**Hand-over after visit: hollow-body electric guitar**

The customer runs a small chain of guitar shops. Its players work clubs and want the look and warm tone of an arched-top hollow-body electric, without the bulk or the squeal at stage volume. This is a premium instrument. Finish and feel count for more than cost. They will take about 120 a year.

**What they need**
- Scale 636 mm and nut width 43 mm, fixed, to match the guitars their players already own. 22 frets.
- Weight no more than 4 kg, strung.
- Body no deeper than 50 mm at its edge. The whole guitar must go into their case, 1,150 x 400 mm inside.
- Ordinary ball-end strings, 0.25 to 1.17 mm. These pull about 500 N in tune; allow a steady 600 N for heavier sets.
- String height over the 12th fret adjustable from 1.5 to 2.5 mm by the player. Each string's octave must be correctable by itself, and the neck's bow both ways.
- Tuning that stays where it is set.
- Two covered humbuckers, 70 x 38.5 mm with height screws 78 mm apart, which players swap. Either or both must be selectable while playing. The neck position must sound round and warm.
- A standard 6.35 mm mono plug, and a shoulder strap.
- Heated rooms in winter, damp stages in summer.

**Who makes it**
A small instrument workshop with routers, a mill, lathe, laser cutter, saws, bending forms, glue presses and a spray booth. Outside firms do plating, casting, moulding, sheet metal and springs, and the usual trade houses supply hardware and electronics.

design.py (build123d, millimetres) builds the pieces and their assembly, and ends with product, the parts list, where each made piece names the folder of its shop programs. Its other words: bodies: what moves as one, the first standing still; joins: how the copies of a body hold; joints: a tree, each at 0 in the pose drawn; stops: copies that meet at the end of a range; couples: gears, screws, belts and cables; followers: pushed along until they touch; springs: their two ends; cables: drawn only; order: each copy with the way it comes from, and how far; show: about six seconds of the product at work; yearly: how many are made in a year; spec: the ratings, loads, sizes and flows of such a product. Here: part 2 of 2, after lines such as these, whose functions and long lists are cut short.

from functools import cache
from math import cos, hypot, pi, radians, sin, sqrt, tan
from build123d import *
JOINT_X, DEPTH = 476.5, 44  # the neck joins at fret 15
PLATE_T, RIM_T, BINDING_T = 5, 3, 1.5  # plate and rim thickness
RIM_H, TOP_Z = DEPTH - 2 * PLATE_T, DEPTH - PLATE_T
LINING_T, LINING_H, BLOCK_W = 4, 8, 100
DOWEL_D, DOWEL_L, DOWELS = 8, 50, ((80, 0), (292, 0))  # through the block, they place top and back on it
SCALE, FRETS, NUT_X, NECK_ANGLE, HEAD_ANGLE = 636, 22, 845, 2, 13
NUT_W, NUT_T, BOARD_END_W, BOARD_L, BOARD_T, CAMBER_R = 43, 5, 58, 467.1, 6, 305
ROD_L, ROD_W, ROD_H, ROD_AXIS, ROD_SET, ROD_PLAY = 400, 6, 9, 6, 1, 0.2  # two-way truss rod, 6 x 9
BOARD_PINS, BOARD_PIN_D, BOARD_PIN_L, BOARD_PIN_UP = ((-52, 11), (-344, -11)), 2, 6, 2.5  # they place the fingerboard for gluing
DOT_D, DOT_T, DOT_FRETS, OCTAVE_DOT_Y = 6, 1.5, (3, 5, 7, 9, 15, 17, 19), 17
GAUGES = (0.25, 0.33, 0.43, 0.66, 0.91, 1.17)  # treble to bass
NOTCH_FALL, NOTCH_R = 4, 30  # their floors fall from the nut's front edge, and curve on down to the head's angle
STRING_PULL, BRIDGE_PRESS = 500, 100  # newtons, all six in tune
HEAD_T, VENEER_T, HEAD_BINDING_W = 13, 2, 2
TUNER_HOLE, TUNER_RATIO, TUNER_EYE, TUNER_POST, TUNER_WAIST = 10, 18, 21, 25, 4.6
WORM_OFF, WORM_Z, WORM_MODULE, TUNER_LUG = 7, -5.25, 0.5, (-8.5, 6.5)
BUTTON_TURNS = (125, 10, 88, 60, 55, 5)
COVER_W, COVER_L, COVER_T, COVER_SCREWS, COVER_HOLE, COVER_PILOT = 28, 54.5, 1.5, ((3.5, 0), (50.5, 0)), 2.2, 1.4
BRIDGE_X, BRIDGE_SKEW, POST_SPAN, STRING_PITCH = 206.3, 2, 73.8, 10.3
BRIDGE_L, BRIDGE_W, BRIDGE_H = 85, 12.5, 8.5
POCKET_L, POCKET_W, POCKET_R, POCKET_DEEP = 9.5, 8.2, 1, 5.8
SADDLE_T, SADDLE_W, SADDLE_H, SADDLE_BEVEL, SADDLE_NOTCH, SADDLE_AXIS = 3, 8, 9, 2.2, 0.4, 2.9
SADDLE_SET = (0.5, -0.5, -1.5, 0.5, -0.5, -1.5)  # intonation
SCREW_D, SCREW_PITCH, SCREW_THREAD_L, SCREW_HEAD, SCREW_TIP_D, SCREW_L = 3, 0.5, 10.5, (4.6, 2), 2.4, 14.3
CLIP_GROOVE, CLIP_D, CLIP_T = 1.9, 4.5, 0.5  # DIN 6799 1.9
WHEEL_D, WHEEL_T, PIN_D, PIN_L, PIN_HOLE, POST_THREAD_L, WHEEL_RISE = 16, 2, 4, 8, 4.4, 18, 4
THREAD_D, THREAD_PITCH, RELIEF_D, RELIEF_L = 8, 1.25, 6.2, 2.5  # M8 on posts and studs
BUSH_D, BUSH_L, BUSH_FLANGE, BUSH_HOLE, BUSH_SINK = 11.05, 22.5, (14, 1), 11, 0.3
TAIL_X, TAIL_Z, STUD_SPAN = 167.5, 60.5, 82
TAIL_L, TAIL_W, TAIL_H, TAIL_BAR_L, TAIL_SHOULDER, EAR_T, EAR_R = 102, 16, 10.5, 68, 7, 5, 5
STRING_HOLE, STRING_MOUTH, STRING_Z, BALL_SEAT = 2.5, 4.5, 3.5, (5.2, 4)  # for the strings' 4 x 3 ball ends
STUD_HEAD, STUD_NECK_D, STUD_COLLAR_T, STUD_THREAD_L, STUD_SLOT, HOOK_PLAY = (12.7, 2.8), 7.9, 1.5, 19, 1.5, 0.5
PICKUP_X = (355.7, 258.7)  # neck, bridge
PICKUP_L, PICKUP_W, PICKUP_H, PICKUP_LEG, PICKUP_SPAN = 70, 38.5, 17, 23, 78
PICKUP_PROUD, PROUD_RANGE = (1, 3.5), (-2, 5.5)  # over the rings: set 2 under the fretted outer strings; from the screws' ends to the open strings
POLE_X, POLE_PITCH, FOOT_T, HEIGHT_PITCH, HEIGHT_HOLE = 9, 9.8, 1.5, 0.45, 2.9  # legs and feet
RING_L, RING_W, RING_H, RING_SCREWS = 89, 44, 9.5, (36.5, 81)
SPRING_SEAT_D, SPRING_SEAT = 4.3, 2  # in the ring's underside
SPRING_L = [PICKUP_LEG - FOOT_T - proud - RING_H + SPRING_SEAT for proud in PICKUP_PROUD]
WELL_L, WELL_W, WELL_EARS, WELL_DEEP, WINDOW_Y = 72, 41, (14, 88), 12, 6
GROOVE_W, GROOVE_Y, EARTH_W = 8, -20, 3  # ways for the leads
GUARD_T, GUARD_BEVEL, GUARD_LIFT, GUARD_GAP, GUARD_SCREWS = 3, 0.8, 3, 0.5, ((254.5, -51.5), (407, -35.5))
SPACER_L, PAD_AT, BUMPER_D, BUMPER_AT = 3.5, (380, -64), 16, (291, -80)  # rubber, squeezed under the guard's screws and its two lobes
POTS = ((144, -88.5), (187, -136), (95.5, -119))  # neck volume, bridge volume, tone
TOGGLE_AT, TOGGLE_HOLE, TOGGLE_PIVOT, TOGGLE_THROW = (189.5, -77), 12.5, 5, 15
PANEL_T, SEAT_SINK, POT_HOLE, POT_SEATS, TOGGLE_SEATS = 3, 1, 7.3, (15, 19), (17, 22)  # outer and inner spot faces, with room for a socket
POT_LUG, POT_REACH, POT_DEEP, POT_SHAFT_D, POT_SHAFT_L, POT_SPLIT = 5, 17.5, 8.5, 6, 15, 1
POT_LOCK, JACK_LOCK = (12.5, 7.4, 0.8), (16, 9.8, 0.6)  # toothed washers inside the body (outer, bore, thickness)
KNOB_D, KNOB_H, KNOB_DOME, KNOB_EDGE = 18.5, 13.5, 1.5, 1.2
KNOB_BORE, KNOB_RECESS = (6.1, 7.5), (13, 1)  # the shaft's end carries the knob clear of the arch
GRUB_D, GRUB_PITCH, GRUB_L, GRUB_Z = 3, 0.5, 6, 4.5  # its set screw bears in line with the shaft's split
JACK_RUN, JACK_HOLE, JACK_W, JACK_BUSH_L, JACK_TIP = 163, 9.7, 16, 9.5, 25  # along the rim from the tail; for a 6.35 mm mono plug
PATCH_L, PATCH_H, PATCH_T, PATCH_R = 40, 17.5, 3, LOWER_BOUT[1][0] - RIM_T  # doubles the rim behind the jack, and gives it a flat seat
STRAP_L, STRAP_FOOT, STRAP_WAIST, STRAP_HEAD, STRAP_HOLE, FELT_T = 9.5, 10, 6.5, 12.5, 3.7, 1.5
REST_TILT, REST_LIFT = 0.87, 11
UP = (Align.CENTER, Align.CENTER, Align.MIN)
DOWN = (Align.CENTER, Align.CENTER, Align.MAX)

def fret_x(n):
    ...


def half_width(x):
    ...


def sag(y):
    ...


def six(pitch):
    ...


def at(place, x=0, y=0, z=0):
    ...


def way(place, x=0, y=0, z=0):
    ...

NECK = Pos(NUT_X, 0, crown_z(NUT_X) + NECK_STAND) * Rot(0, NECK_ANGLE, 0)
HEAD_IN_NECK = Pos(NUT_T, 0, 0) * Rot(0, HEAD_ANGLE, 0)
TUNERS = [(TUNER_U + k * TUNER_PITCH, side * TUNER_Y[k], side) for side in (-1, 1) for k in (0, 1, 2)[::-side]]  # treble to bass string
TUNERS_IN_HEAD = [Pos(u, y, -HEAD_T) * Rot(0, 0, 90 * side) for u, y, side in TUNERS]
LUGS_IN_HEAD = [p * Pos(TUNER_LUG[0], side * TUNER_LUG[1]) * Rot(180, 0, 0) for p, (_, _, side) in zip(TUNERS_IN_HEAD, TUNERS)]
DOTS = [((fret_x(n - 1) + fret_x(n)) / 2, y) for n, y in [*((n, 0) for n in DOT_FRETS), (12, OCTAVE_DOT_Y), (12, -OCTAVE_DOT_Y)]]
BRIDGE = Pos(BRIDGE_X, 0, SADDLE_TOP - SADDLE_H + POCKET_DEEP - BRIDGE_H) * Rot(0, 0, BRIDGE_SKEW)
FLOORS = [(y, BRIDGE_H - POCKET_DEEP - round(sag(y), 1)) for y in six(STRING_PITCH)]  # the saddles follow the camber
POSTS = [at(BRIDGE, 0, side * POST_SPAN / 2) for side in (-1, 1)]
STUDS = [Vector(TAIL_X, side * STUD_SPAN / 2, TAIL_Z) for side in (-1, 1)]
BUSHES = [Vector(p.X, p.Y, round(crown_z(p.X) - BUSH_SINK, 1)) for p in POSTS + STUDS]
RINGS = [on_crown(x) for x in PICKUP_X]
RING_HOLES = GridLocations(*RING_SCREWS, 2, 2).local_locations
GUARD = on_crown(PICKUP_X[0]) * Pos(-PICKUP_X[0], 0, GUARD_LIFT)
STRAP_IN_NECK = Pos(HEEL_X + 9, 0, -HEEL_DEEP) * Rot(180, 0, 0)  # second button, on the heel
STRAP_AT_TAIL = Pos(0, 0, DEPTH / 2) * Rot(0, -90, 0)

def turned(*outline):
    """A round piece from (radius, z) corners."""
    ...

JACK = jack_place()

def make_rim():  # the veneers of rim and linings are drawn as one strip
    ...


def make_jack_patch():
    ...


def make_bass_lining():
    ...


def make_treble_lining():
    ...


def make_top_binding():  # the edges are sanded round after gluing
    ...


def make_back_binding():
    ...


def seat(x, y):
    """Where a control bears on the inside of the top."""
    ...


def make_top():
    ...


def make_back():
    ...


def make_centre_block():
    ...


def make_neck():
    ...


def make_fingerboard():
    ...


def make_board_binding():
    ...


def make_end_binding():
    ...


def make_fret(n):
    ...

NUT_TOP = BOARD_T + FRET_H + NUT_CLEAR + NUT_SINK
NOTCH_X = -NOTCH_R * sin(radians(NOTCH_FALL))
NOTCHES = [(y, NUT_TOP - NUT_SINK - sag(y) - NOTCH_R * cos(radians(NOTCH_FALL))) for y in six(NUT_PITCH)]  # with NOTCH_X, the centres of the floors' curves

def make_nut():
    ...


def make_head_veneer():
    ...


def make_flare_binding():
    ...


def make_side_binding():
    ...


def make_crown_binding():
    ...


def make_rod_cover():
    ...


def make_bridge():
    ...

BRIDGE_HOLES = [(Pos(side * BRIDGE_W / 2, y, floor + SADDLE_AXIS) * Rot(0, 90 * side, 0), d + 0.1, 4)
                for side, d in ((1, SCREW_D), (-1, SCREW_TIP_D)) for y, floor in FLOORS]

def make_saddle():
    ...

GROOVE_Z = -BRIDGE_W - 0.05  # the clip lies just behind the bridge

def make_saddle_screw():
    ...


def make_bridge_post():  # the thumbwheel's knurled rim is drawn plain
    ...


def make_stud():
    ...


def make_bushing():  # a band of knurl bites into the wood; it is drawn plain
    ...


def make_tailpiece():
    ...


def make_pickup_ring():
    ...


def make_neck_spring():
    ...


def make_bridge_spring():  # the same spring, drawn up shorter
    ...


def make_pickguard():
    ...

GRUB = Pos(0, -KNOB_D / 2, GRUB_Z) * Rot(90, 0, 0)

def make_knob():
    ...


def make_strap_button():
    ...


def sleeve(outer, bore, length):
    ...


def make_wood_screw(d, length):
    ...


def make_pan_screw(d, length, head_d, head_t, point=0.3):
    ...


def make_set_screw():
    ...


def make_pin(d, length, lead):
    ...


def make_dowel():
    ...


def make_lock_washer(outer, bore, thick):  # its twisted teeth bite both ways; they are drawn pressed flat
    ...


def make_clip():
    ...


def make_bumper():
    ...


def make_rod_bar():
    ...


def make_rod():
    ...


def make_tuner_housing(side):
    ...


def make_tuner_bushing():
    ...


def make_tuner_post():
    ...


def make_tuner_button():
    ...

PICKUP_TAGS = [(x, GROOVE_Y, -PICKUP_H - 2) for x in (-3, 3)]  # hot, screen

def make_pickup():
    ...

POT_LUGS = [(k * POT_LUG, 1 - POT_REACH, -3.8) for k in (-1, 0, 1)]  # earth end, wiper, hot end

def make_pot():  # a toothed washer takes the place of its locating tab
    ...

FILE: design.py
def make_pot_shaft():  # 6 mm, 18 splines, split
    r = POT_SHAFT_D / 2
    with BuildPart() as shaft:
        add(turned((0, -1.4), (r, -1.4), (r, POT_SHAFT_L - 0.5), (r - 0.5, POT_SHAFT_L), (0, POT_SHAFT_L)))
        with Locations((0, 0, POT_SHAFT_L)):
            Box(POT_SPLIT, 10, 7, align=DOWN, mode=Mode.SUBTRACT)
            with PolarLocations(r, 18, start_angle=10):
                Box(0.5, 0.4, 7, align=DOWN, mode=Mode.SUBTRACT)
    return shaft.part

def make_panel_nut(thread, flats):
    with BuildPart() as nut:
        Cylinder(0.58 * flats + 0.3, 0.5, align=UP)  # washer
        with BuildSketch():
            RegularPolygon(flats / 2, 6, major_radius=False)
        extrude(amount=2.5)
        Cylinder(thread / 2, 10, mode=Mode.SUBTRACT)
    return nut.part


def make_capacitor():  # from the tone pot's wiper to its case
    with BuildPart() as capacitor:
        with Locations((0, POT_LUGS[1][1] + 5, -POT_DEEP - 3)):
            Box(7, 13, 3.5)
        for y, z, foot in ((POT_LUGS[1][1], POT_LUGS[1][2], 4), (POT_LUGS[1][1] + 10, -POT_DEEP, 10)):
            with Locations((0, y, z)):
                Cylinder(0.3, z + POT_DEEP + 3, align=DOWN)
                Box(1.2, foot, 0.6, align=(Align.CENTER, Align.MIN, Align.MAX))  # the lead's end in its solder
    return capacitor.part


TOGGLE_LUGS = [(-14, y, -9) for y in (-4.5, -1.5, 1.5, 4.5)]  # neck, common, bridge, frame


def make_toggle():  # frame
    with BuildPart() as toggle:
        Box(16, 13, 15, align=DOWN)
        add(sleeve(12, 8.1, 7))
        with Locations(*TOGGLE_LUGS):
            Box(7, 1.8, 0.5, align=(Align.MIN, Align.CENTER, Align.CENTER))
    return toggle.part


def make_toggle_lever():
    with BuildPart() as lever:
        Sphere(4)
        Cylinder(1.75, 11, align=UP)
    return lever.part


def make_toggle_tip():
    with BuildPart() as tip:
        add(turned((1.75, 6), (2.5, 6), (3.5, 14), (0, 14), (0, 11), (1.75, 11)))
        with Locations((0, 0, 14)):
            Sphere(3.5, arc_size1=0, align=UP)
    return tip.part


def make_toggle_nut():
    with BuildPart() as nut:
        add(turned((6, 0), (8, 0), (8, 0.8), (7.5, 0.8), (7.5, 3), (7, 3.5), (6, 3.5)))
        with Locations((0, 0, 0.8)):
            with PolarLocations(7.5, 24):
                Cylinder(0.35, 3, align=UP, mode=Mode.SUBTRACT)
    return nut.part


JACK_TAGS = [(0, y, -10) for y in (-6, 6)]  # tip, sleeve


def make_jack():
    tip = JACK_BUSH_L - JACK_TIP
    with BuildPart() as jack:
        add(turned((3.225, -5), (JACK_W / 2, -5), (JACK_W / 2, 0), (4.75, 0), (4.75, JACK_BUSH_L), (3.225, JACK_BUSH_L)))
        with Locations(*JACK_TAGS):
            Box(2.5, 0.5, 6, align=UP)
        with BuildSketch(Plane.XZ):  # the sprung contact that holds the plug by its tip
            Polygon((6, -4), (6, tip + 4), (2, tip), (5, tip - 4), (5.5, tip - 4), (2.7, tip), (6.5, tip + 3.8), (6.5, -4), align=None)
        extrude(amount=2, both=True)
    return jack.part


# ---- The guitar as it lies

body = Pos(0, 0, REST_LIFT) * Rot(0, -REST_TILT, 0)
neck = body * NECK
head = neck * HEAD_IN_NECK
turned_over = Pos(0, 0, VENEER_T) * Rot(180, 0, 0)
truss = neck * Pos(-ROD_SET, 0, -ROD_AXIS - ROD_PLAY) * Rot(0, 0, 180)
edge_angle = Vector(BOARD_L, (BOARD_END_W - NUT_W) / 2).get_angle(Vector(1, 0))
board_edges = [neck * Pos(-BOARD_L, side * BOARD_END_W / 2) * Rot(0, 0, -side * edge_angle) * Pos(0, BINDING_T * (side < 0)) * Rot(90, 0, 0) for side in (-1, 1)]
tuners = [head * p for p in TUNERS_IN_HEAD]
buttons = [p * Pos(0, -side * WORM_OFF, WORM_Z) * Rot(turn, 0, 0) for p, (_, _, side), turn in zip(tuners, TUNERS, BUTTON_TURNS)]
pinions = [p * Rot(0, 0, -(90 + side * turn) / TUNER_RATIO) for p, (_, _, side), turn in zip(tuners, TUNERS, BUTTON_TURNS)]
cover = head * Pos(0, 0, VENEER_T)
bridge = body * BRIDGE
saddles = [bridge * Pos(x, y, floor) for x, (y, floor) in zip(SADDLE_SET, FLOORS)]
saddle_screws = [bridge * place for place, _, _ in BRIDGE_HOLES[:6]]
posts = [body * Pos(p) * Pos(0, 0, -WHEEL_T) for p in POSTS]
studs = [body * Pos(p) * Pos(0, 0, -STUD_COLLAR_T) * Rot(0, 0, turn) for p, turn in zip(STUDS, (20, -50))]
tailpiece = body * Pos(TAIL_X, 0, TAIL_Z)
rings = [body * r for r in RINGS]
pickups = [r * Pos(0, 0, RING_H + proud) * Rot(0, 0, turn) for r, proud, turn in zip(rings, PICKUP_PROUD, (0, 180))]  # the pole screws lie outward
hangers = [r * Pos(0, side * PICKUP_SPAN / 2) for r in rings for side in (-1, 1)]
guard = body * GUARD
pots = [body * Pos(seat(*p)) * Pos(0, 0, -POT_LOCK[2]) * Rot(0, 0, turn) for p, turn in zip(POTS, (180, 180, 150))]  # lugs toward the crown
knobs = [p * Pos(0, 0, POT_SHAFT_L - KNOB_BORE[1]) for p in pots]
grubs = [p * GRUB * Pos(0, 0, GRUB_L + (sqrt(POT_SHAFT_D ** 2 - POT_SPLIT ** 2) - KNOB_D) / 2) for p in knobs]
toggle = body * Pos(seat(*TOGGLE_AT))
lever = toggle * Pos(0, 0, TOGGLE_PIVOT)
patch = body * JACK * Pos(0, 0, -RIM_T - PATCH_T)
jack = patch * Pos(0, 0, -JACK_LOCK[2])
straps = [body * STRAP_AT_TAIL, neck * STRAP_IN_NECK]

if __name__ == "__main__":
    bass_lining, treble_lining, board_binding = make_bass_lining(), make_treble_lining(), make_board_binding()
    flare_binding, side_binding, dot = make_flare_binding(), make_side_binding(), Cylinder(DOT_D / 2, DOT_T, align=DOWN)
    treble_tuner, bass_tuner, tuner_bushing = make_tuner_housing(-1), make_tuner_housing(1), make_tuner_bushing()
    tuner_post, tuner_button, tuner_screw = make_tuner_post(), make_tuner_button(), make_pan_screw(2.2, 9.5, 4.2, 1.8, 1.8)
    saddle, saddle_screw, clip, post, stud, bushing = make_saddle(), make_saddle_screw(), make_clip(), make_bridge_post(), make_stud(), make_bushing()
    ring, pickup, height_screw = make_pickup_ring(), make_pickup(), make_pan_screw(2.5, 25, 5, 2.1)
    neck_spring, bridge_spring = make_neck_spring(), make_bridge_spring()
    pot, pot_shaft, pot_nut, knob = make_pot(), make_pot_shaft(), make_panel_nut(7, 10), make_knob()
    pot_lock, set_screw, dowel, board_pin = make_lock_washer(*POT_LOCK), make_set_screw(), make_dowel(), make_pin(BOARD_PIN_D, BOARD_PIN_L, 0.2)
    strap_button, felt, spacer = make_strap_button(), sleeve(STRAP_FOOT + 1, STRAP_HOLE, FELT_T), sleeve(6, 2.2, SPACER_L)
    cover_screw, ring_screw, guard_screw, strap_screw = make_pan_screw(2, 6.5, 3.8, 1.65, 1.6), make_wood_screw(2, 16), make_wood_screw(2, 12), make_wood_screw(3.5, 30)
    assembly = Compound(children=[
        body * make_back(),  # Back
        body * make_rim(),  # Rim
        *[body * Pos(0, 0, z) * bass_lining for z in (PLATE_T, TOP_Z - LINING_H)],  # Bass lining
        *[body * Pos(0, 0, z) * treble_lining for z in (PLATE_T, TOP_Z - LINING_H)],  # Treble lining
        patch * make_jack_patch(),  # Jack patch
        body * make_centre_block(),  # Centre block
        *[body * Pos(*p, DEPTH / 2) * dowel for p in DOWELS],  # Dowel
        body * make_top(),  # Top

        body * Pos(0, 0, TOP_Z) * make_top_binding(),  # Top binding
        body * make_back_binding(),  # Back binding
        neck * make_neck(),  # Neck
        truss * make_rod_bar(),  # Truss bar
        truss * make_rod(),  # Truss rod
        *[neck * Pos(*p, BOARD_PIN_UP - BOARD_PIN_L) * board_pin for p in BOARD_PINS],  # Board pin
        neck * make_fingerboard(),  # Fingerboard
        *[p * board_binding for p in board_edges],  # Board binding
        neck * Pos(-BOARD_L, 0, 0) * Plane.YZ.location * make_end_binding(),  # End binding
        *[neck * Pos(x, y, BOARD_T - sag(y)) * dot for x, y in DOTS],  # Dot
        neck * make_fret(1),  # Fret 1
        neck * make_fret(2),  # Fret 2
        neck * make_fret(3),  # Fret 3
        neck * make_fret(4),  # Fret 4
        neck * make_fret(5),  # Fret 5
        neck * make_fret(6),  # Fret 6
        neck * make_fret(7),  # Fret 7
        neck * make_fret(8),  # Fret 8
        neck * make_fret(9),  # Fret 9
        neck * make_fret(10),  # Fret 10
        neck * make_fret(11),  # Fret 11
        neck * make_fret(12),  # Fret 12
        neck * make_fret(13),  # Fret 13
        neck * make_fret(14),  # Fret 14
        neck * make_fret(15),  # Fret 15
        neck * make_fret(16),  # Fret 16
        neck * make_fret(17),  # Fret 17
        neck * make_fret(18),  # Fret 18
        neck * make_fret(19),  # Fret 19
        neck * make_fret(20),  # Fret 20
        neck * make_fret(21),  # Fret 21
        neck * make_fret(22),  # Fret 22
        neck * make_nut(),  # Nut
        head * make_head_veneer(),  # Head veneer
        *[p * flare_binding for p in (head, head * turned_over)],  # Flare binding
        *[p * side_binding for p in (head, head * turned_over)],  # Side binding
        head * make_crown_binding(),  # Crown binding
        cover * make_rod_cover(),  # Rod cover
        *[cover * Pos(*p, COVER_T) * cover_screw for p in COVER_SCREWS],  # Cover screw
        *[p * treble_tuner for p in tuners[:3]],  # Treble tuner
        *[p * bass_tuner for p in tuners[3:]],  # Bass tuner
        *[p * tuner_bushing for p in tuners],  # Tuner bushing
        *[p * tuner_post for p in pinions],  # Tuner post
        *[p * tuner_button for p in buttons],  # Tuner button
        *[head * p * Pos(0, 0, 2.5) * tuner_screw for p in LUGS_IN_HEAD],  # Tuner screw
        *[body * Pos(p) * bushing for p in BUSHES],  # Bushing
        *[p * post for p in posts],  # Bridge post
        bridge * make_bridge(),  # Bridge
        *[p * saddle for p in saddles],  # Saddle
        *[p * saddle_screw for p in saddle_screws],  # Saddle screw
        *[p * Pos(0, 0, GROOVE_Z - CLIP_T) * clip for p in saddle_screws],  # Saddle clip
        *[p * stud for p in studs],  # Stud
        tailpiece * make_tailpiece(),  # Tailpiece
        *[p * ring for p in rings],  # Pickup ring
        *[p * pickup for p in pickups],  # Pickup
        *[p * Pos(0, 0, SPRING_SEAT - SPRING_L[0]) * neck_spring for p in hangers[:2]],  # Neck spring
        *[p * Pos(0, 0, SPRING_SEAT - SPRING_L[1]) * bridge_spring for p in hangers[2:]],  # Bridge spring
        *[p * Pos(0, 0, RING_H) * height_screw for p in hangers],  # Height screw
        *[r * h * Pos(0, 0, RING_H) * ring_screw for r in rings for h in RING_HOLES],  # Ring screw
        guard * make_pickguard(),  # Pickguard
        *[guard * Pos(*p) * Rot(180, 0, 0) * spacer for p in (*GUARD_SCREWS, PAD_AT)],  # Guard spacer
        guard * Pos(*BUMPER_AT) * Rot(180, 0, 0) * make_bumper(),  # Guard bumper
        *[guard * Pos(*p, GUARD_T) * guard_screw for p in GUARD_SCREWS],  # Guard screw
        *[p * pot for p in pots],  # Pot
        *[p * pot_shaft for p in pots],  # Pot shaft
        *[p * pot_lock for p in pots],  # Pot lock washer
        *[p * Pos(0, 0, POT_LOCK[2] + PANEL_T) * pot_nut for p in pots],  # Pot nut
        *[p * knob for p in knobs],  # Knob
        *[p * set_screw for p in grubs],  # Knob screw
        pots[2] * make_capacitor(),  # Capacitor
        toggle * make_toggle(),  # Toggle
        lever * make_toggle_lever(),  # Toggle lever
        lever * make_toggle_tip(),  # Toggle tip
        toggle * Pos(0, 0, PANEL_T) * make_toggle_nut(),  # Toggle nut
        jack * make_jack(),  # Jack
        jack * make_lock_washer(*JACK_LOCK),  # Jack lock washer
        body * JACK * make_panel_nut(9.5, 12.7),  # Jack nut
        *[p * felt for p in straps],  # Felt washer
        *[p * Pos(0, 0, FELT_T) * strap_button for p in straps],  # Strap button
        *[p * Pos(0, 0, FELT_T + STRAP_L) * strap_screw for p in straps],  # Strap screw
    ])


def made(name, material, finish, *threads):
    return {name: {"folder": name.lower().replace(" ", "_"), "material": material, "finish": finish, **({"threads": list(threads)} if threads else {})}}


def bought(name, sold_as, material, finish, grams, *threads):
    return {name: {"bought": sold_as, "material": material, "finish": finish, "grams": grams, "threads": list(threads)}}


def thread(male, d, pitch, start, end):
    """A thread along z, or between two points."""
    start, end = [p if isinstance(p, tuple) else (0, 0, p) for p in (start, end)]
    return {"male": male, "d": d, "pitch": pitch, "from": start, "to": end}


def each(name, count):
    return [f"{name}-{k + 1}" for k in range(count)]


def put(copies, place, x=0, y=0, z=1, travel=40):
    return {"put": [copies] if isinstance(copies, str) else copies, "from": way(place, x, y, z), "travel": travel}


def fished(copies, place, clear):
    """In through the bridge pickup's well and the block's window, across the chamber and into its hole."""
    stops = [place.position, place.position + clear, at(body, PICKUP_X[1], -BLOCK_W / 2 - 25, DEPTH / 2), at(body, PICKUP_X[1], -15, DEPTH / 2), at(body, PICKUP_X[1], -15, 3 * DEPTH)]
    return {"put": copies, "path": [b - a for a, b in zip(stops, stops[1:])]}


def joint(name, place, axis=(0, 0, 1), on="guitar", type="hinge", **more):
    return {"name": name, "type": type, "on": on, "moves": name, "at": place.position, "axis": way(place, *axis), **more}


def line(d, finish, *points, wound=()):
    """A string or wire, straight from point to point. A point on a moving body is (body, point)."""
    points, through = [p if isinstance(p, tuple) else ("guitar", p) for p in points], []
    for (on_a, a), (on_b, b) in zip(points, points[1:]):
        along = (b - a).normalized()
        through += [[on_a, a + along * 0.2 * bool(through), along], [on_b, b - along * 0.2 * (b is not points[-1][1]), along]]
    return {"d": d, "finish": finish, "through": [*through, *wound]}


def string(k):
    """From its ball in the tailpiece to the post's eye."""
    d, y, side = GAUGES[k], six(STRING_PITCH)[k], TUNERS[k][2]
    over_nut = [at(neck * Pos(NOTCH_X, *NOTCHES[k]) * Rot(0, angle, 0), z=NOTCH_R + d / 2) for angle in (NOTCH_FALL, (NOTCH_FALL + HEAD_ANGLE) / 2, HEAD_ANGLE)]
    r, post = TUNER_WAIST / 2 + d / 2, f"post {k + 1}"
    turn = [pinions[k] * Pos(0, 0, TUNER_EYE - 1 + angle / 360) * Rot(0, 0, side * angle) for angle in (90, 180, 270, 330)]
    wound = [[post, at(p, -r), way(p, y=-side)] for p in turn] + [[post, at(pinions[k], x, 0, TUNER_EYE), way(pinions[k], x=1)] for x in (-1, 4)]
    return line(d, "steel", ("tailpiece", at(tailpiece, BALL_SEAT[1] - TAIL_W / 2, y, STRING_Z)), ("tailpiece", at(tailpiece, (TAIL_W + STRING_HOLE - STRING_MOUTH) / 2, y, STRING_Z + (STRING_HOLE - d) / 2)),
                (f"saddle {k + 1}", at(saddles[k], SADDLE_T / 2 - 0.4, 0, SADDLE_H - SADDLE_NOTCH + 0.7 * d)),
                *over_nut, at(tuners[k], -r, 0, TUNER_EYE - 1), wound=wound)


def lug(pot, k):
    return at(pots[pot], *POT_LUGS[k])


def case(pot):
    return at(pots[pot], 3, 3, -POT_DEEP)


def wire(finish, start, *between, end):
    """Hook-up wire that hangs under its two ends."""
    return line(1.2, finish, start, start + way(body, z=-5), *[at(body, *p) for p in between], end + way(body, z=-5), end)


TUNER = "guitar tuning machine 18:1, sealed, post 25, black button, set of 3 + 3"
TRUSS = "double-action guitar truss rod 400 x 6 x 9, 4 mm socket"
POT = "guitar potentiometer 500k log, 16 mm case, M7 bush, 6 mm splined shaft"
TOGGLE = "three-way guitar toggle switch M12, short frame, on-on-on, 30 V 0.5 A"
SOCKET = "open-frame guitar jack for a 6.35 mm mono plug, 3/8 in bush 9.5 long"
AMBER, BROWN, PALE = "#8c3a10 stained acacia", "#45220f stained acacia", "maple"
WINDOW = (PICKUP_X[1], -BLOCK_W / 2 - 10, DEPTH / 2)
AHEAD_OF_F = [(x, y, DEPTH / 2) for x, y in ((284, -62), (284, -98), (235, -128))]  # the wires keep clear of the f-hole
BEHIND_F = [(x, y, DEPTH / 2) for x, y in ((156, -158), (118, -155))]
NECK_LEAD = [(PICKUP_X[0] - WELL_W / 2, GROOVE_Y, TOP_Z - 6), (PICKUP_X[1] + WELL_W / 2 - 5, GROOVE_Y, TOP_Z - 6), WINDOW]
BRIDGE_LEAD = [(PICKUP_X[1], 0, TOP_Z - 4), WINDOW, *AHEAD_OF_F]
frets = [f"Fret {n + 1}-1" for n in range(FRETS)]
housings = each("Treble tuner", 3) + each("Bass tuner", 3)
linings = each("Bass lining", 2) + each("Treble lining", 2)
head_bindings = each("Flare binding", 2) + each("Side binding", 2) + ["Crown binding-1"]
pickup_springs = each("Neck spring", 2) + each("Bridge spring", 2)
PICKUP_RUN = [[end - proud for end in PROUD_RANGE] for proud in PICKUP_PROUD]
WHEEL_RUN = [BUSHES[0].Z + BUSH_FLANGE[1] + WHEEL_T - POSTS[0].Z, WHEEL_RISE]  # from its bushing up to where 10 of thread stay in; the post can be screwed right out
STUD_RUN = [BUSHES[2].Z + BUSH_FLANGE[1] + STUD_COLLAR_T - TAIL_Z, STUD_THREAD_L]
KNOBS = ("neck volume", "bridge volume", "tone")
SADDLE_RUN = (POCKET_L - SADDLE_T) / 2 - POCKET_R + sqrt(POCKET_R ** 2 - (POCKET_R - (POCKET_W - SADDLE_W) / 2) ** 2)

product = {
    "name": "Thinline archtop electric guitar",
    "yearly": 120,
    "pieces": {
        **made("Top", "acacia", AMBER), **made("Back", "acacia", BROWN), **made("Rim", "plywood", BROWN), **made("Jack patch", "plywood", "plywood"),
        **made("Bass lining", "mahogany", "mahogany"), **made("Treble lining", "mahogany", "mahogany"), **made("Centre block", "mahogany", "mahogany"),
        **made("Top binding", "maple", PALE), **made("Back binding", "maple", PALE),
        **made("Neck", "mahogany", "mahogany"), **made("Fingerboard", "rosewood", "#2b2a26 stained rosewood"),
        **made("Board binding", "maple", PALE), **made("End binding", "maple", PALE), **made("Nut", "phenolic laminate", "#efeadb plastic"),
        **made("Head veneer", "acacia", "#b06e28 acacia"), **made("Flare binding", "maple", PALE), **made("Side binding", "maple", PALE),
        **made("Crown binding", "maple", PALE), **made("Rod cover", "ABS", "black plastic"),
        **made("Bridge", "brass C360", "nickel"),
        **made("Saddle", "brass C360", "nickel", thread(False, SCREW_D, SCREW_PITCH, (SADDLE_T / 2, 0, SADDLE_AXIS), (-SADDLE_T / 2, 0, SADDLE_AXIS))),
        **made("Saddle screw", "brass C360", "nickel", thread(True, SCREW_D, SCREW_PITCH, -1, -SCREW_THREAD_L)),
        **made("Bridge post", "brass C360", "nickel", thread(True, THREAD_D, THREAD_PITCH, -RELIEF_L, -POST_THREAD_L)),
        **made("Stud", "free-cutting steel 11SMnPb30", "nickel", thread(True, THREAD_D, THREAD_PITCH, -RELIEF_L, -STUD_THREAD_L)),
        **made("Bushing", "brass C360", "nickel", thread(False, THREAD_D, THREAD_PITCH, BUSH_FLANGE[1], -BUSH_L)),
        **made("Tailpiece", "aluminium 6061-T6", "nickel"), **made("Pickup ring", "ABS", "black plastic"),
        **made("Neck spring", "spring steel", "steel"), **made("Bridge spring", "spring steel", "steel"), **made("Pickguard", "rosewood", "#3a2a24 stained rosewood"),
        **made("Knob", "ABS", "black plastic", thread(False, GRUB_D, GRUB_PITCH, (0, -KNOB_D / 2, GRUB_Z), (0, -KNOB_BORE[0] / 2, GRUB_Z))),
        **made("Strap button", "brass C360", "nickel"),
        **{f"Fret {n + 1}": {"bought": f"barbed fret wire 2.4 x 1.1 for a 0.6 slot, radius 305, cut to {2 * half_width(fret_x(n + 1)):.1f}",
                             "material": "nickel silver", "finish": "nickel", "grams": 1.3} for n in range(FRETS)},
        **bought("Dowel", "wood dowel 8 x 50, beech, fluted", "beech", "beech", 1.67),
        **bought("Pot lock washer", "toothed lock washer DIN 6797 J 7.4", "spring steel", "zinc steel", 0.4),
        **bought("Jack lock washer", "toothed lock washer 3/8 in, teeth inside, 9.8 x 16 x 0.6", "spring steel", "zinc steel", 0.5),
        **bought("Dot", "abalone inlay dot 6 x 1.5", "shell", "#9dbdb2 plastic", 0.1),
        **bought("Truss bar", TRUSS, "steel", "steel", 60), **bought("Truss rod", TRUSS, "steel", "black steel", 61),
        **bought("Treble tuner", TUNER, "zinc alloy", "nickel", 17, thread(False, 8, 0.75, 6, 0)),
        **bought("Bass tuner", TUNER, "zinc alloy", "nickel", 17, thread(False, 8, 0.75, 6, 0)),
        **bought("Tuner bushing", TUNER, "brass", "nickel", 4, thread(True, 8, 0.75, 1.5, HEAD_T + VENEER_T)),
        **bought("Tuner post", TUNER, "steel", "nickel", 6), **bought("Tuner button", TUNER, "ABS", "black plastic", 5),
        **bought("Pickup", "covered humbucker guitar pickup, 7.5 kohm, 70 x 38.5", "nickel silver", "nickel", 130,
                 *[thread(False, 2.5, HEIGHT_PITCH, (0, y, FOOT_T - PICKUP_LEG), (0, y, -PICKUP_LEG)) for y in (-PICKUP_SPAN / 2, PICKUP_SPAN / 2)]),
        **bought("Pot", POT, "zinc steel", "zinc steel", 6.5, thread(True, 7, 0.75, 1, 7)), **bought("Pot shaft", POT, "aluminium", "aluminium", 1.6),
        **bought("Pot nut", POT, "nickel brass", "nickel", 0.8, thread(False, 7, 0.75, 0, 2.5)),
        **bought("Capacitor", "film capacitor 22 nF 100 V, leads 10 apart", "tinned copper", "orange plastic", 0.6),
        **bought("Toggle", TOGGLE, "brass", "nickel", 14, thread(True, 12, 1, 0.5, 7)), **bought("Toggle lever", TOGGLE, "brass", "nickel", 3),
        **bought("Toggle tip", TOGGLE, "ABS", "black plastic", 0.4), **bought("Toggle nut", TOGGLE, "brass", "nickel", 2, thread(False, 12, 1, 0, 3.5)),
        **bought("Jack", SOCKET, "brass", "nickel", 7, thread(True, 9.5, 0.794, 0, JACK_BUSH_L)),
        **bought("Jack nut", SOCKET, "brass", "nickel", 1.2, thread(False, 9.5, 0.794, 0, 2.5)),
        **bought("Guard spacer", f"rubber spacer 6 x 2.2 x {SPACER_L}", "rubber", "black rubber", 0.1),
        **bought("Guard bumper", "self-adhesive rubber bumper, domed, 16 x 8", "rubber", "black rubber", 1.3),
        **bought("Felt washer", "felt washer 11 x 3.7 x 1.5", "felt", "black felt", 0.1),
        "Saddle clip": {"bought": "DIN6799 1.9"}, "Height screw": {"bought": "ISO7045 M2.5x25", "finish": "nickel"},
        "Tuner screw": {"bought": "TAPPING 2.2x9.5", "finish": "nickel"}, "Cover screw": {"bought": "TAPPING 2x6.5", "finish": "nickel"},
        "Ring screw": {"bought": "WOOD 2x16", "finish": "blackened steel"}, "Guard screw": {"bought": "WOOD 2x12", "finish": "nickel"},
        "Strap screw": {"bought": "WOOD 3.5x30", "finish": "nickel"}, "Knob screw": {"bought": "ISO4026 M3x6", "finish": "blackened steel"},
        "Board pin": {"bought": "ISO2338 2x6"}},
    "bodies": {
        "guitar": ["Centre block-1"], "truss rod": ["Truss rod-1"], "toggle": ["Toggle lever-1", "Toggle tip-1"],
        **{name: [f"Pot shaft-{k + 1}", f"Knob-{k + 1}", f"Knob screw-{k + 1}"] for k, name in enumerate(KNOBS)},
        **{f"{name} {k}": [f"{piece}-{k}"] for k in range(1, 7)
           for name, piece in (("button", "Tuner button"), ("post", "Tuner post"), ("saddle", "Saddle"))},
        **{f"saddle screw {k}": [f"Saddle screw-{k}", f"Saddle clip-{k}"] for k in range(1, 7)}, "bridge": ["Bridge-1"], "tailpiece": ["Tailpiece-1"],
        **{f"{name} {k}": [f"{piece}-{k}"] for k in (1, 2) for name, piece in (("thumbwheel", "Bridge post"), ("stud", "Stud"), ("pickup", "Pickup"))},
        **{f"height screw {k}": [f"Height screw-{k}"] for k in range(1, 5)}},

    "joins": [
        *[[a, b, "glue"] for a in ("Top-1", "Back-1") for b in ("Rim-1", "Centre block-1")], ["Centre block-1", "Rim-1", "glue"],
        *[[c, wood, "glue"] for c in each("Dowel", 2) for wood in ("Centre block-1", "Top-1", "Back-1")], ["Jack patch-1", "Rim-1", "glue"],
        *[[c, "Rim-1", "glue"] for c in linings], *[[c, p, "glue"] for c, p in zip(linings, ("Back-1", "Top-1") * 2)],
        ["Top binding-1", "Top-1", "glue"], ["Back binding-1", "Back-1", "glue"], *[["Neck-1", c, "glue"] for c in ("Centre block-1", "Top-1")],
        *[[c, "Neck-1", "glue"] for c in ("Fingerboard-1", "Nut-1", "Head veneer-1", *head_bindings)],
        *[[c, "Fingerboard-1", "glue"] for c in (*each("Board binding", 2), "End binding-1", *each("Dot", len(DOTS)))],
        # Each fret has its tang nipped back from the binding, is pressed home on its barbs with glue in the slot, and is then bevelled and levelled.
        *[[c, "Fingerboard-1", "glue"] for c in frets],
        *[[c, wood, "press"] for c in each("Bushing", 4) for wood in ("Top-1", "Centre block-1")], *[[c, "Neck-1", "press"] for c in each("Board pin", 2)],
        *[[c, "Pickguard-1", "glue"] for c in ("Guard spacer-3", "Guard bumper-1")],
        ["Capacitor-1", "Pot-3", "solder"]],
    "joints": [
        joint("truss rod", truss, (1, 0, 0), range=[-720, 720], holds_by=["Truss rod-1", "Truss bar-1"]),
        joint("toggle", lever, (0, 1, 0), range=[-TOGGLE_THROW, TOGGLE_THROW], holds_by=["Toggle lever-1", "Toggle-1"]),
        *[joint(name, pots[k], (0, 0, -1), range=[0, 300], holds_by=[f"Pot shaft-{k + 1}", f"Pot-{k + 1}"]) for k, name in enumerate(KNOBS)],
        *[joint(f"button {k + 1}", buttons[k], (1, 0, 0), lifted=k in (2, 3)) for k in range(6)],
        *[joint(f"post {k + 1}", tuners[k], holds_by=[f"Tuner post-{k + 1}", housings[k]]) for k in range(6)],
        *[joint(f"thumbwheel {k + 1}", posts[k], type="screw", pitch=THREAD_PITCH, range=[360 * z / THREAD_PITCH for z in WHEEL_RUN]) for k in (0, 1)],
        joint("bridge", bridge, type="slide", range=WHEEL_RUN, lifts_off=True),
        joint("tailpiece", tailpiece, (-1, 0, 0), type="slide", range=[0, TAIL_W], comes_out=True),
        *[joint(f"stud {k + 1}", studs[k], type="screw", pitch=THREAD_PITCH, range=[360 * z / THREAD_PITCH for z in STUD_RUN], comes_out=True,
                after={"tailpiece": TAIL_W}) for k in (0, 1)],
        *[joint(f"pickup {k + 1}", pickups[k], type="slide", range=PICKUP_RUN[k]) for k in (0, 1)],
        *[joint(f"height screw {k + 1}", hangers[k], range=[-360 * z / HEIGHT_PITCH for z in PICKUP_RUN[k // 2][::-1]], lifts_off=True) for k in range(4)],
        *[joint(f"saddle screw {k + 1}", saddle_screws[k], on="bridge", range=[360 / SCREW_PITCH * (x + end) for end in (-SADDLE_RUN, SADDLE_RUN)]) for k, x in enumerate(SADDLE_SET)],
        *[joint(f"saddle {k + 1}", saddles[k], (1, 0, 0), on="bridge", type="slide", range=[-SADDLE_RUN - x, SADDLE_RUN - x]) for k, x in enumerate(SADDLE_SET)]],
    "stops": [{"joint": f"saddle {k + 1}", "at": end - x, "between": [f"Saddle-{k + 1}", "Bridge-1"]} for k, x in enumerate(SADDLE_SET) for end in (-SADDLE_RUN, SADDLE_RUN)],
    "couples": [
        *[{"follows": f"post {k}", "drive": f"button {k}", "ratio": -side / TUNER_RATIO, "between": [f"Tuner post-{k}", f"Tuner button-{k}"]}
          for k, (_, _, side) in enumerate(TUNERS, 1)],
        *[{"follows": f"saddle {k}", "drive": f"saddle screw {k}", "ratio": -SCREW_PITCH / 360, "between": [f"Saddle-{k}", f"Saddle screw-{k}"]} for k in range(1, 7)],
        *[{"follows": f"pickup {k}", "drive": f"height screw {2 * k - 1}", "ratio": -HEIGHT_PITCH / 360, "between": [f"Pickup-{k}", f"Height screw-{2 * k - 1}"]} for k in (1, 2)],
        *[{"follows": f"height screw {2 * k}", "drive": f"pickup {k}", "ratio": -360 / HEIGHT_PITCH, "between": [f"Height screw-{2 * k}", f"Pickup-{k}"]} for k in (1, 2)]],
    "followers": [{"joint": "bridge", "between": ["Bridge-1", *each("Bridge post", 2)], "toward": -1}],
    "springs": [{"copy": pickup_springs[k], "from": ["guitar", at(p, z=SPRING_SEAT)], "to": [f"pickup {k // 2 + 1}", at(p, z=SPRING_SEAT - SPRING_L[k // 2])]} for k, p in enumerate(hangers)],
    "cables": [
        *[string(k) for k in range(6)],
        # Each pickup feeds its volume pot; the wipers go to the toggle, and its common lug to the tone pot and the jack's tip.
        *[line(1.2, finish, (f"pickup {k + 1}", at(pickups[k], *PICKUP_TAGS[tag])), *[at(body, *p) for p in lead], end + way(body, z=-5), end)
          for k, lead in enumerate((NECK_LEAD, BRIDGE_LEAD)) for tag, finish, end in ((0, "white plastic", lug(k, 2)), (1, "black plastic", case(k)))],
        wire("white plastic", lug(0, 1), end=at(toggle, *TOGGLE_LUGS[0])), wire("white plastic", lug(1, 1), *AHEAD_OF_F[::-1], WINDOW, end=at(toggle, *TOGGLE_LUGS[2])),
        wire("white plastic", at(toggle, *TOGGLE_LUGS[1]), end=lug(2, 0)), wire("white plastic", lug(2, 0), end=at(jack, *JACK_TAGS[0])),
        # Earth: the pots' lugs and cases, the toggle's frame and the strings all return to the jack's sleeve.
        *[wire("black plastic", lug(k, 0), (*POTS[k], DEPTH / 2), end=case(k)) for k in (0, 1)], wire("black plastic", case(1), *BEHIND_F, end=case(2)),
        *[wire("black plastic", a, end=b) for a, b in ((at(toggle, *TOGGLE_LUGS[3]), case(0)), (case(0), case(2)), (case(2), at(jack, *JACK_TAGS[1])))],
        # The strings' earth wire has a bare end, which the treble stud's bushing pinches in its hole
        line(1.2, "black plastic", *[at(body, TAIL_X, y, TOP_Z - EARTH_W / 2) for y in (STUDS[0].Y - BUSH_D / 2, -BLOCK_W / 2 - 5)], case(0) + way(body, z=-5), case(0))],
    "order": [
        {"put": ["Rim-1"]}, put("Centre block-1", body, travel=60), put(linings[::2], body, z=-1), put("Jack patch-1", body), put(linings[1::2], body),
        put(each("Dowel", 2), body, travel=60), put("Back-1", body, z=-1), put("Top-1", body), put("Top binding-1", body), put("Back binding-1", body, z=-1),
        {"group": "neck", "steps": [
            {"put": ["Neck-1"]}, put(["Truss bar-1", "Truss rod-1"], neck), put(each("Board pin", 2), neck), put("Fingerboard-1", neck), put(each("Dot", len(DOTS)), neck),
            put("End binding-1", neck), put(each("Board binding", 2), neck), put(frets, neck), put("Head veneer-1", head),
            put(head_bindings[:2] + head_bindings[4:], head), put(head_bindings[2:4], head), put("Nut-1", neck)]},
        put("@neck", body, travel=70), put(each("Bushing", 4), body),
        *[put([housings[k], f"Tuner post-{k + 1}", f"Tuner button-{k + 1}"], head, z=-1) for k in range(6)],
        put(each("Tuner bushing", 6), head), put(each("Tuner screw", 6), head, z=-1),
        {"group": "jack", "steps": [{"put": ["Jack-1"]}, put("Jack lock washer-1", jack)]},
        fished(["@jack"], jack, way(jack, z=-JACK_BUSH_L - 3)), put("Jack nut-1", jack),
        *[step for k in (3, 2, 1) for step in (
            {"group": f"pot {k}", "steps": [
                {"put": [f"Pot-{k}", f"Pot shaft-{k}"]}, put(f"Pot lock washer-{k}", body), *[put("Capacitor-1", body, z=-1)] * (k == 3)]},
            fished([f"@pot {k}"], pots[k - 1], way(body, z=DEPTH / 2 + POT_LOCK[2] - seat(*POTS[k - 1]).Z)))],
        fished(["Toggle-1", "Toggle lever-1"], toggle, way(body, z=DEPTH / 2 - seat(*TOGGLE_AT).Z)),
        put([*each("Pot nut", 3), "Toggle nut-1"], body), put([*each("Knob", 3), "Toggle tip-1"], body),
        *[put(f"Knob screw-{k + 1}", place, travel=8) for k, place in enumerate(grubs)],
        *[step for k in (1, 2) for step in (
            {"group": f"pickup {k}", "steps": [
                {"put": [f"Pickup-{k}"]}, put(pickup_springs[2 * k - 2:2 * k], neck), put(f"Pickup ring-{k}", neck),
                put([f"Height screw-{2 * k - 1}", f"Height screw-{2 * k}"], neck)]},
            put(f"@pickup {k}", neck))],
        put(each("Ring screw", 8), neck), put(each("Guard spacer", 2), neck),
        {"group": "guard", "steps": [{"put": ["Pickguard-1"]}, put(["Guard spacer-3", "Guard bumper-1"], neck, z=-1)]},
        put("@guard", neck), put(each("Guard screw", 2), neck),
        *[put(f"{name}-{k + 1}", place) for k, place in enumerate(straps) for name in ("Felt washer", "Strap button", "Strap screw")],
        put(each("Bridge post", 2) + each("Stud", 2), body),
        {"group": "bridge", "steps": [{"put": ["Bridge-1"]}, put(each("Saddle", 6), bridge), put(each("Saddle screw", 6), saddle_screws[0]),
                                      put(each("Saddle clip", 6), bridge)]},
        put("@bridge", body), put("Tailpiece-1", body, -1, 0, 0, travel=20), put("Rod cover-1", head), put(each("Cover screw", 2), head)],
    "spec": {
        "size": [1040, 348, None], "grams": 3400,
        "work": [{"drive": "button 1", "by": "finger", "out": "post 1", "travel": 360 / TUNER_RATIO, "newtons": STRING_PULL / 6 * TUNER_WAIST / 2}],
        "loads": [{"on": "Tailpiece-1", "newtons": STRING_PULL, "way": way(body, x=1), "at": at(tailpiece, z=STRING_Z)},
                  {"on": "Bridge-1", "newtons": BRIDGE_PRESS, "way": way(body, z=-1), "at": at(bridge, z=BRIDGE_H)},
                  {"on": "Neck-1", "newtons": STRING_PULL, "way": way(neck, x=-1), "at": at(neck, NUT_T, 0, NUT_TOP)},
                  {"on": "Tuner post-3", "newtons": STRING_PULL / 6, "way": way(head, x=-1), "at": at(tuners[2], z=TUNER_EYE)}]},
    "show": [
        {"move": {f"button {k}": 720 for k in range(1, 7)}, "seconds": 2},
        {"move": {"toggle": TOGGLE_THROW, "neck volume": 300}, "seconds": 1.5},
        {"move": {"toggle": -TOGGLE_THROW, "bridge volume": 300}, "seconds": 1.5},
        {"move": {"toggle": 0, "tone": 200}, "seconds": 1}],
}
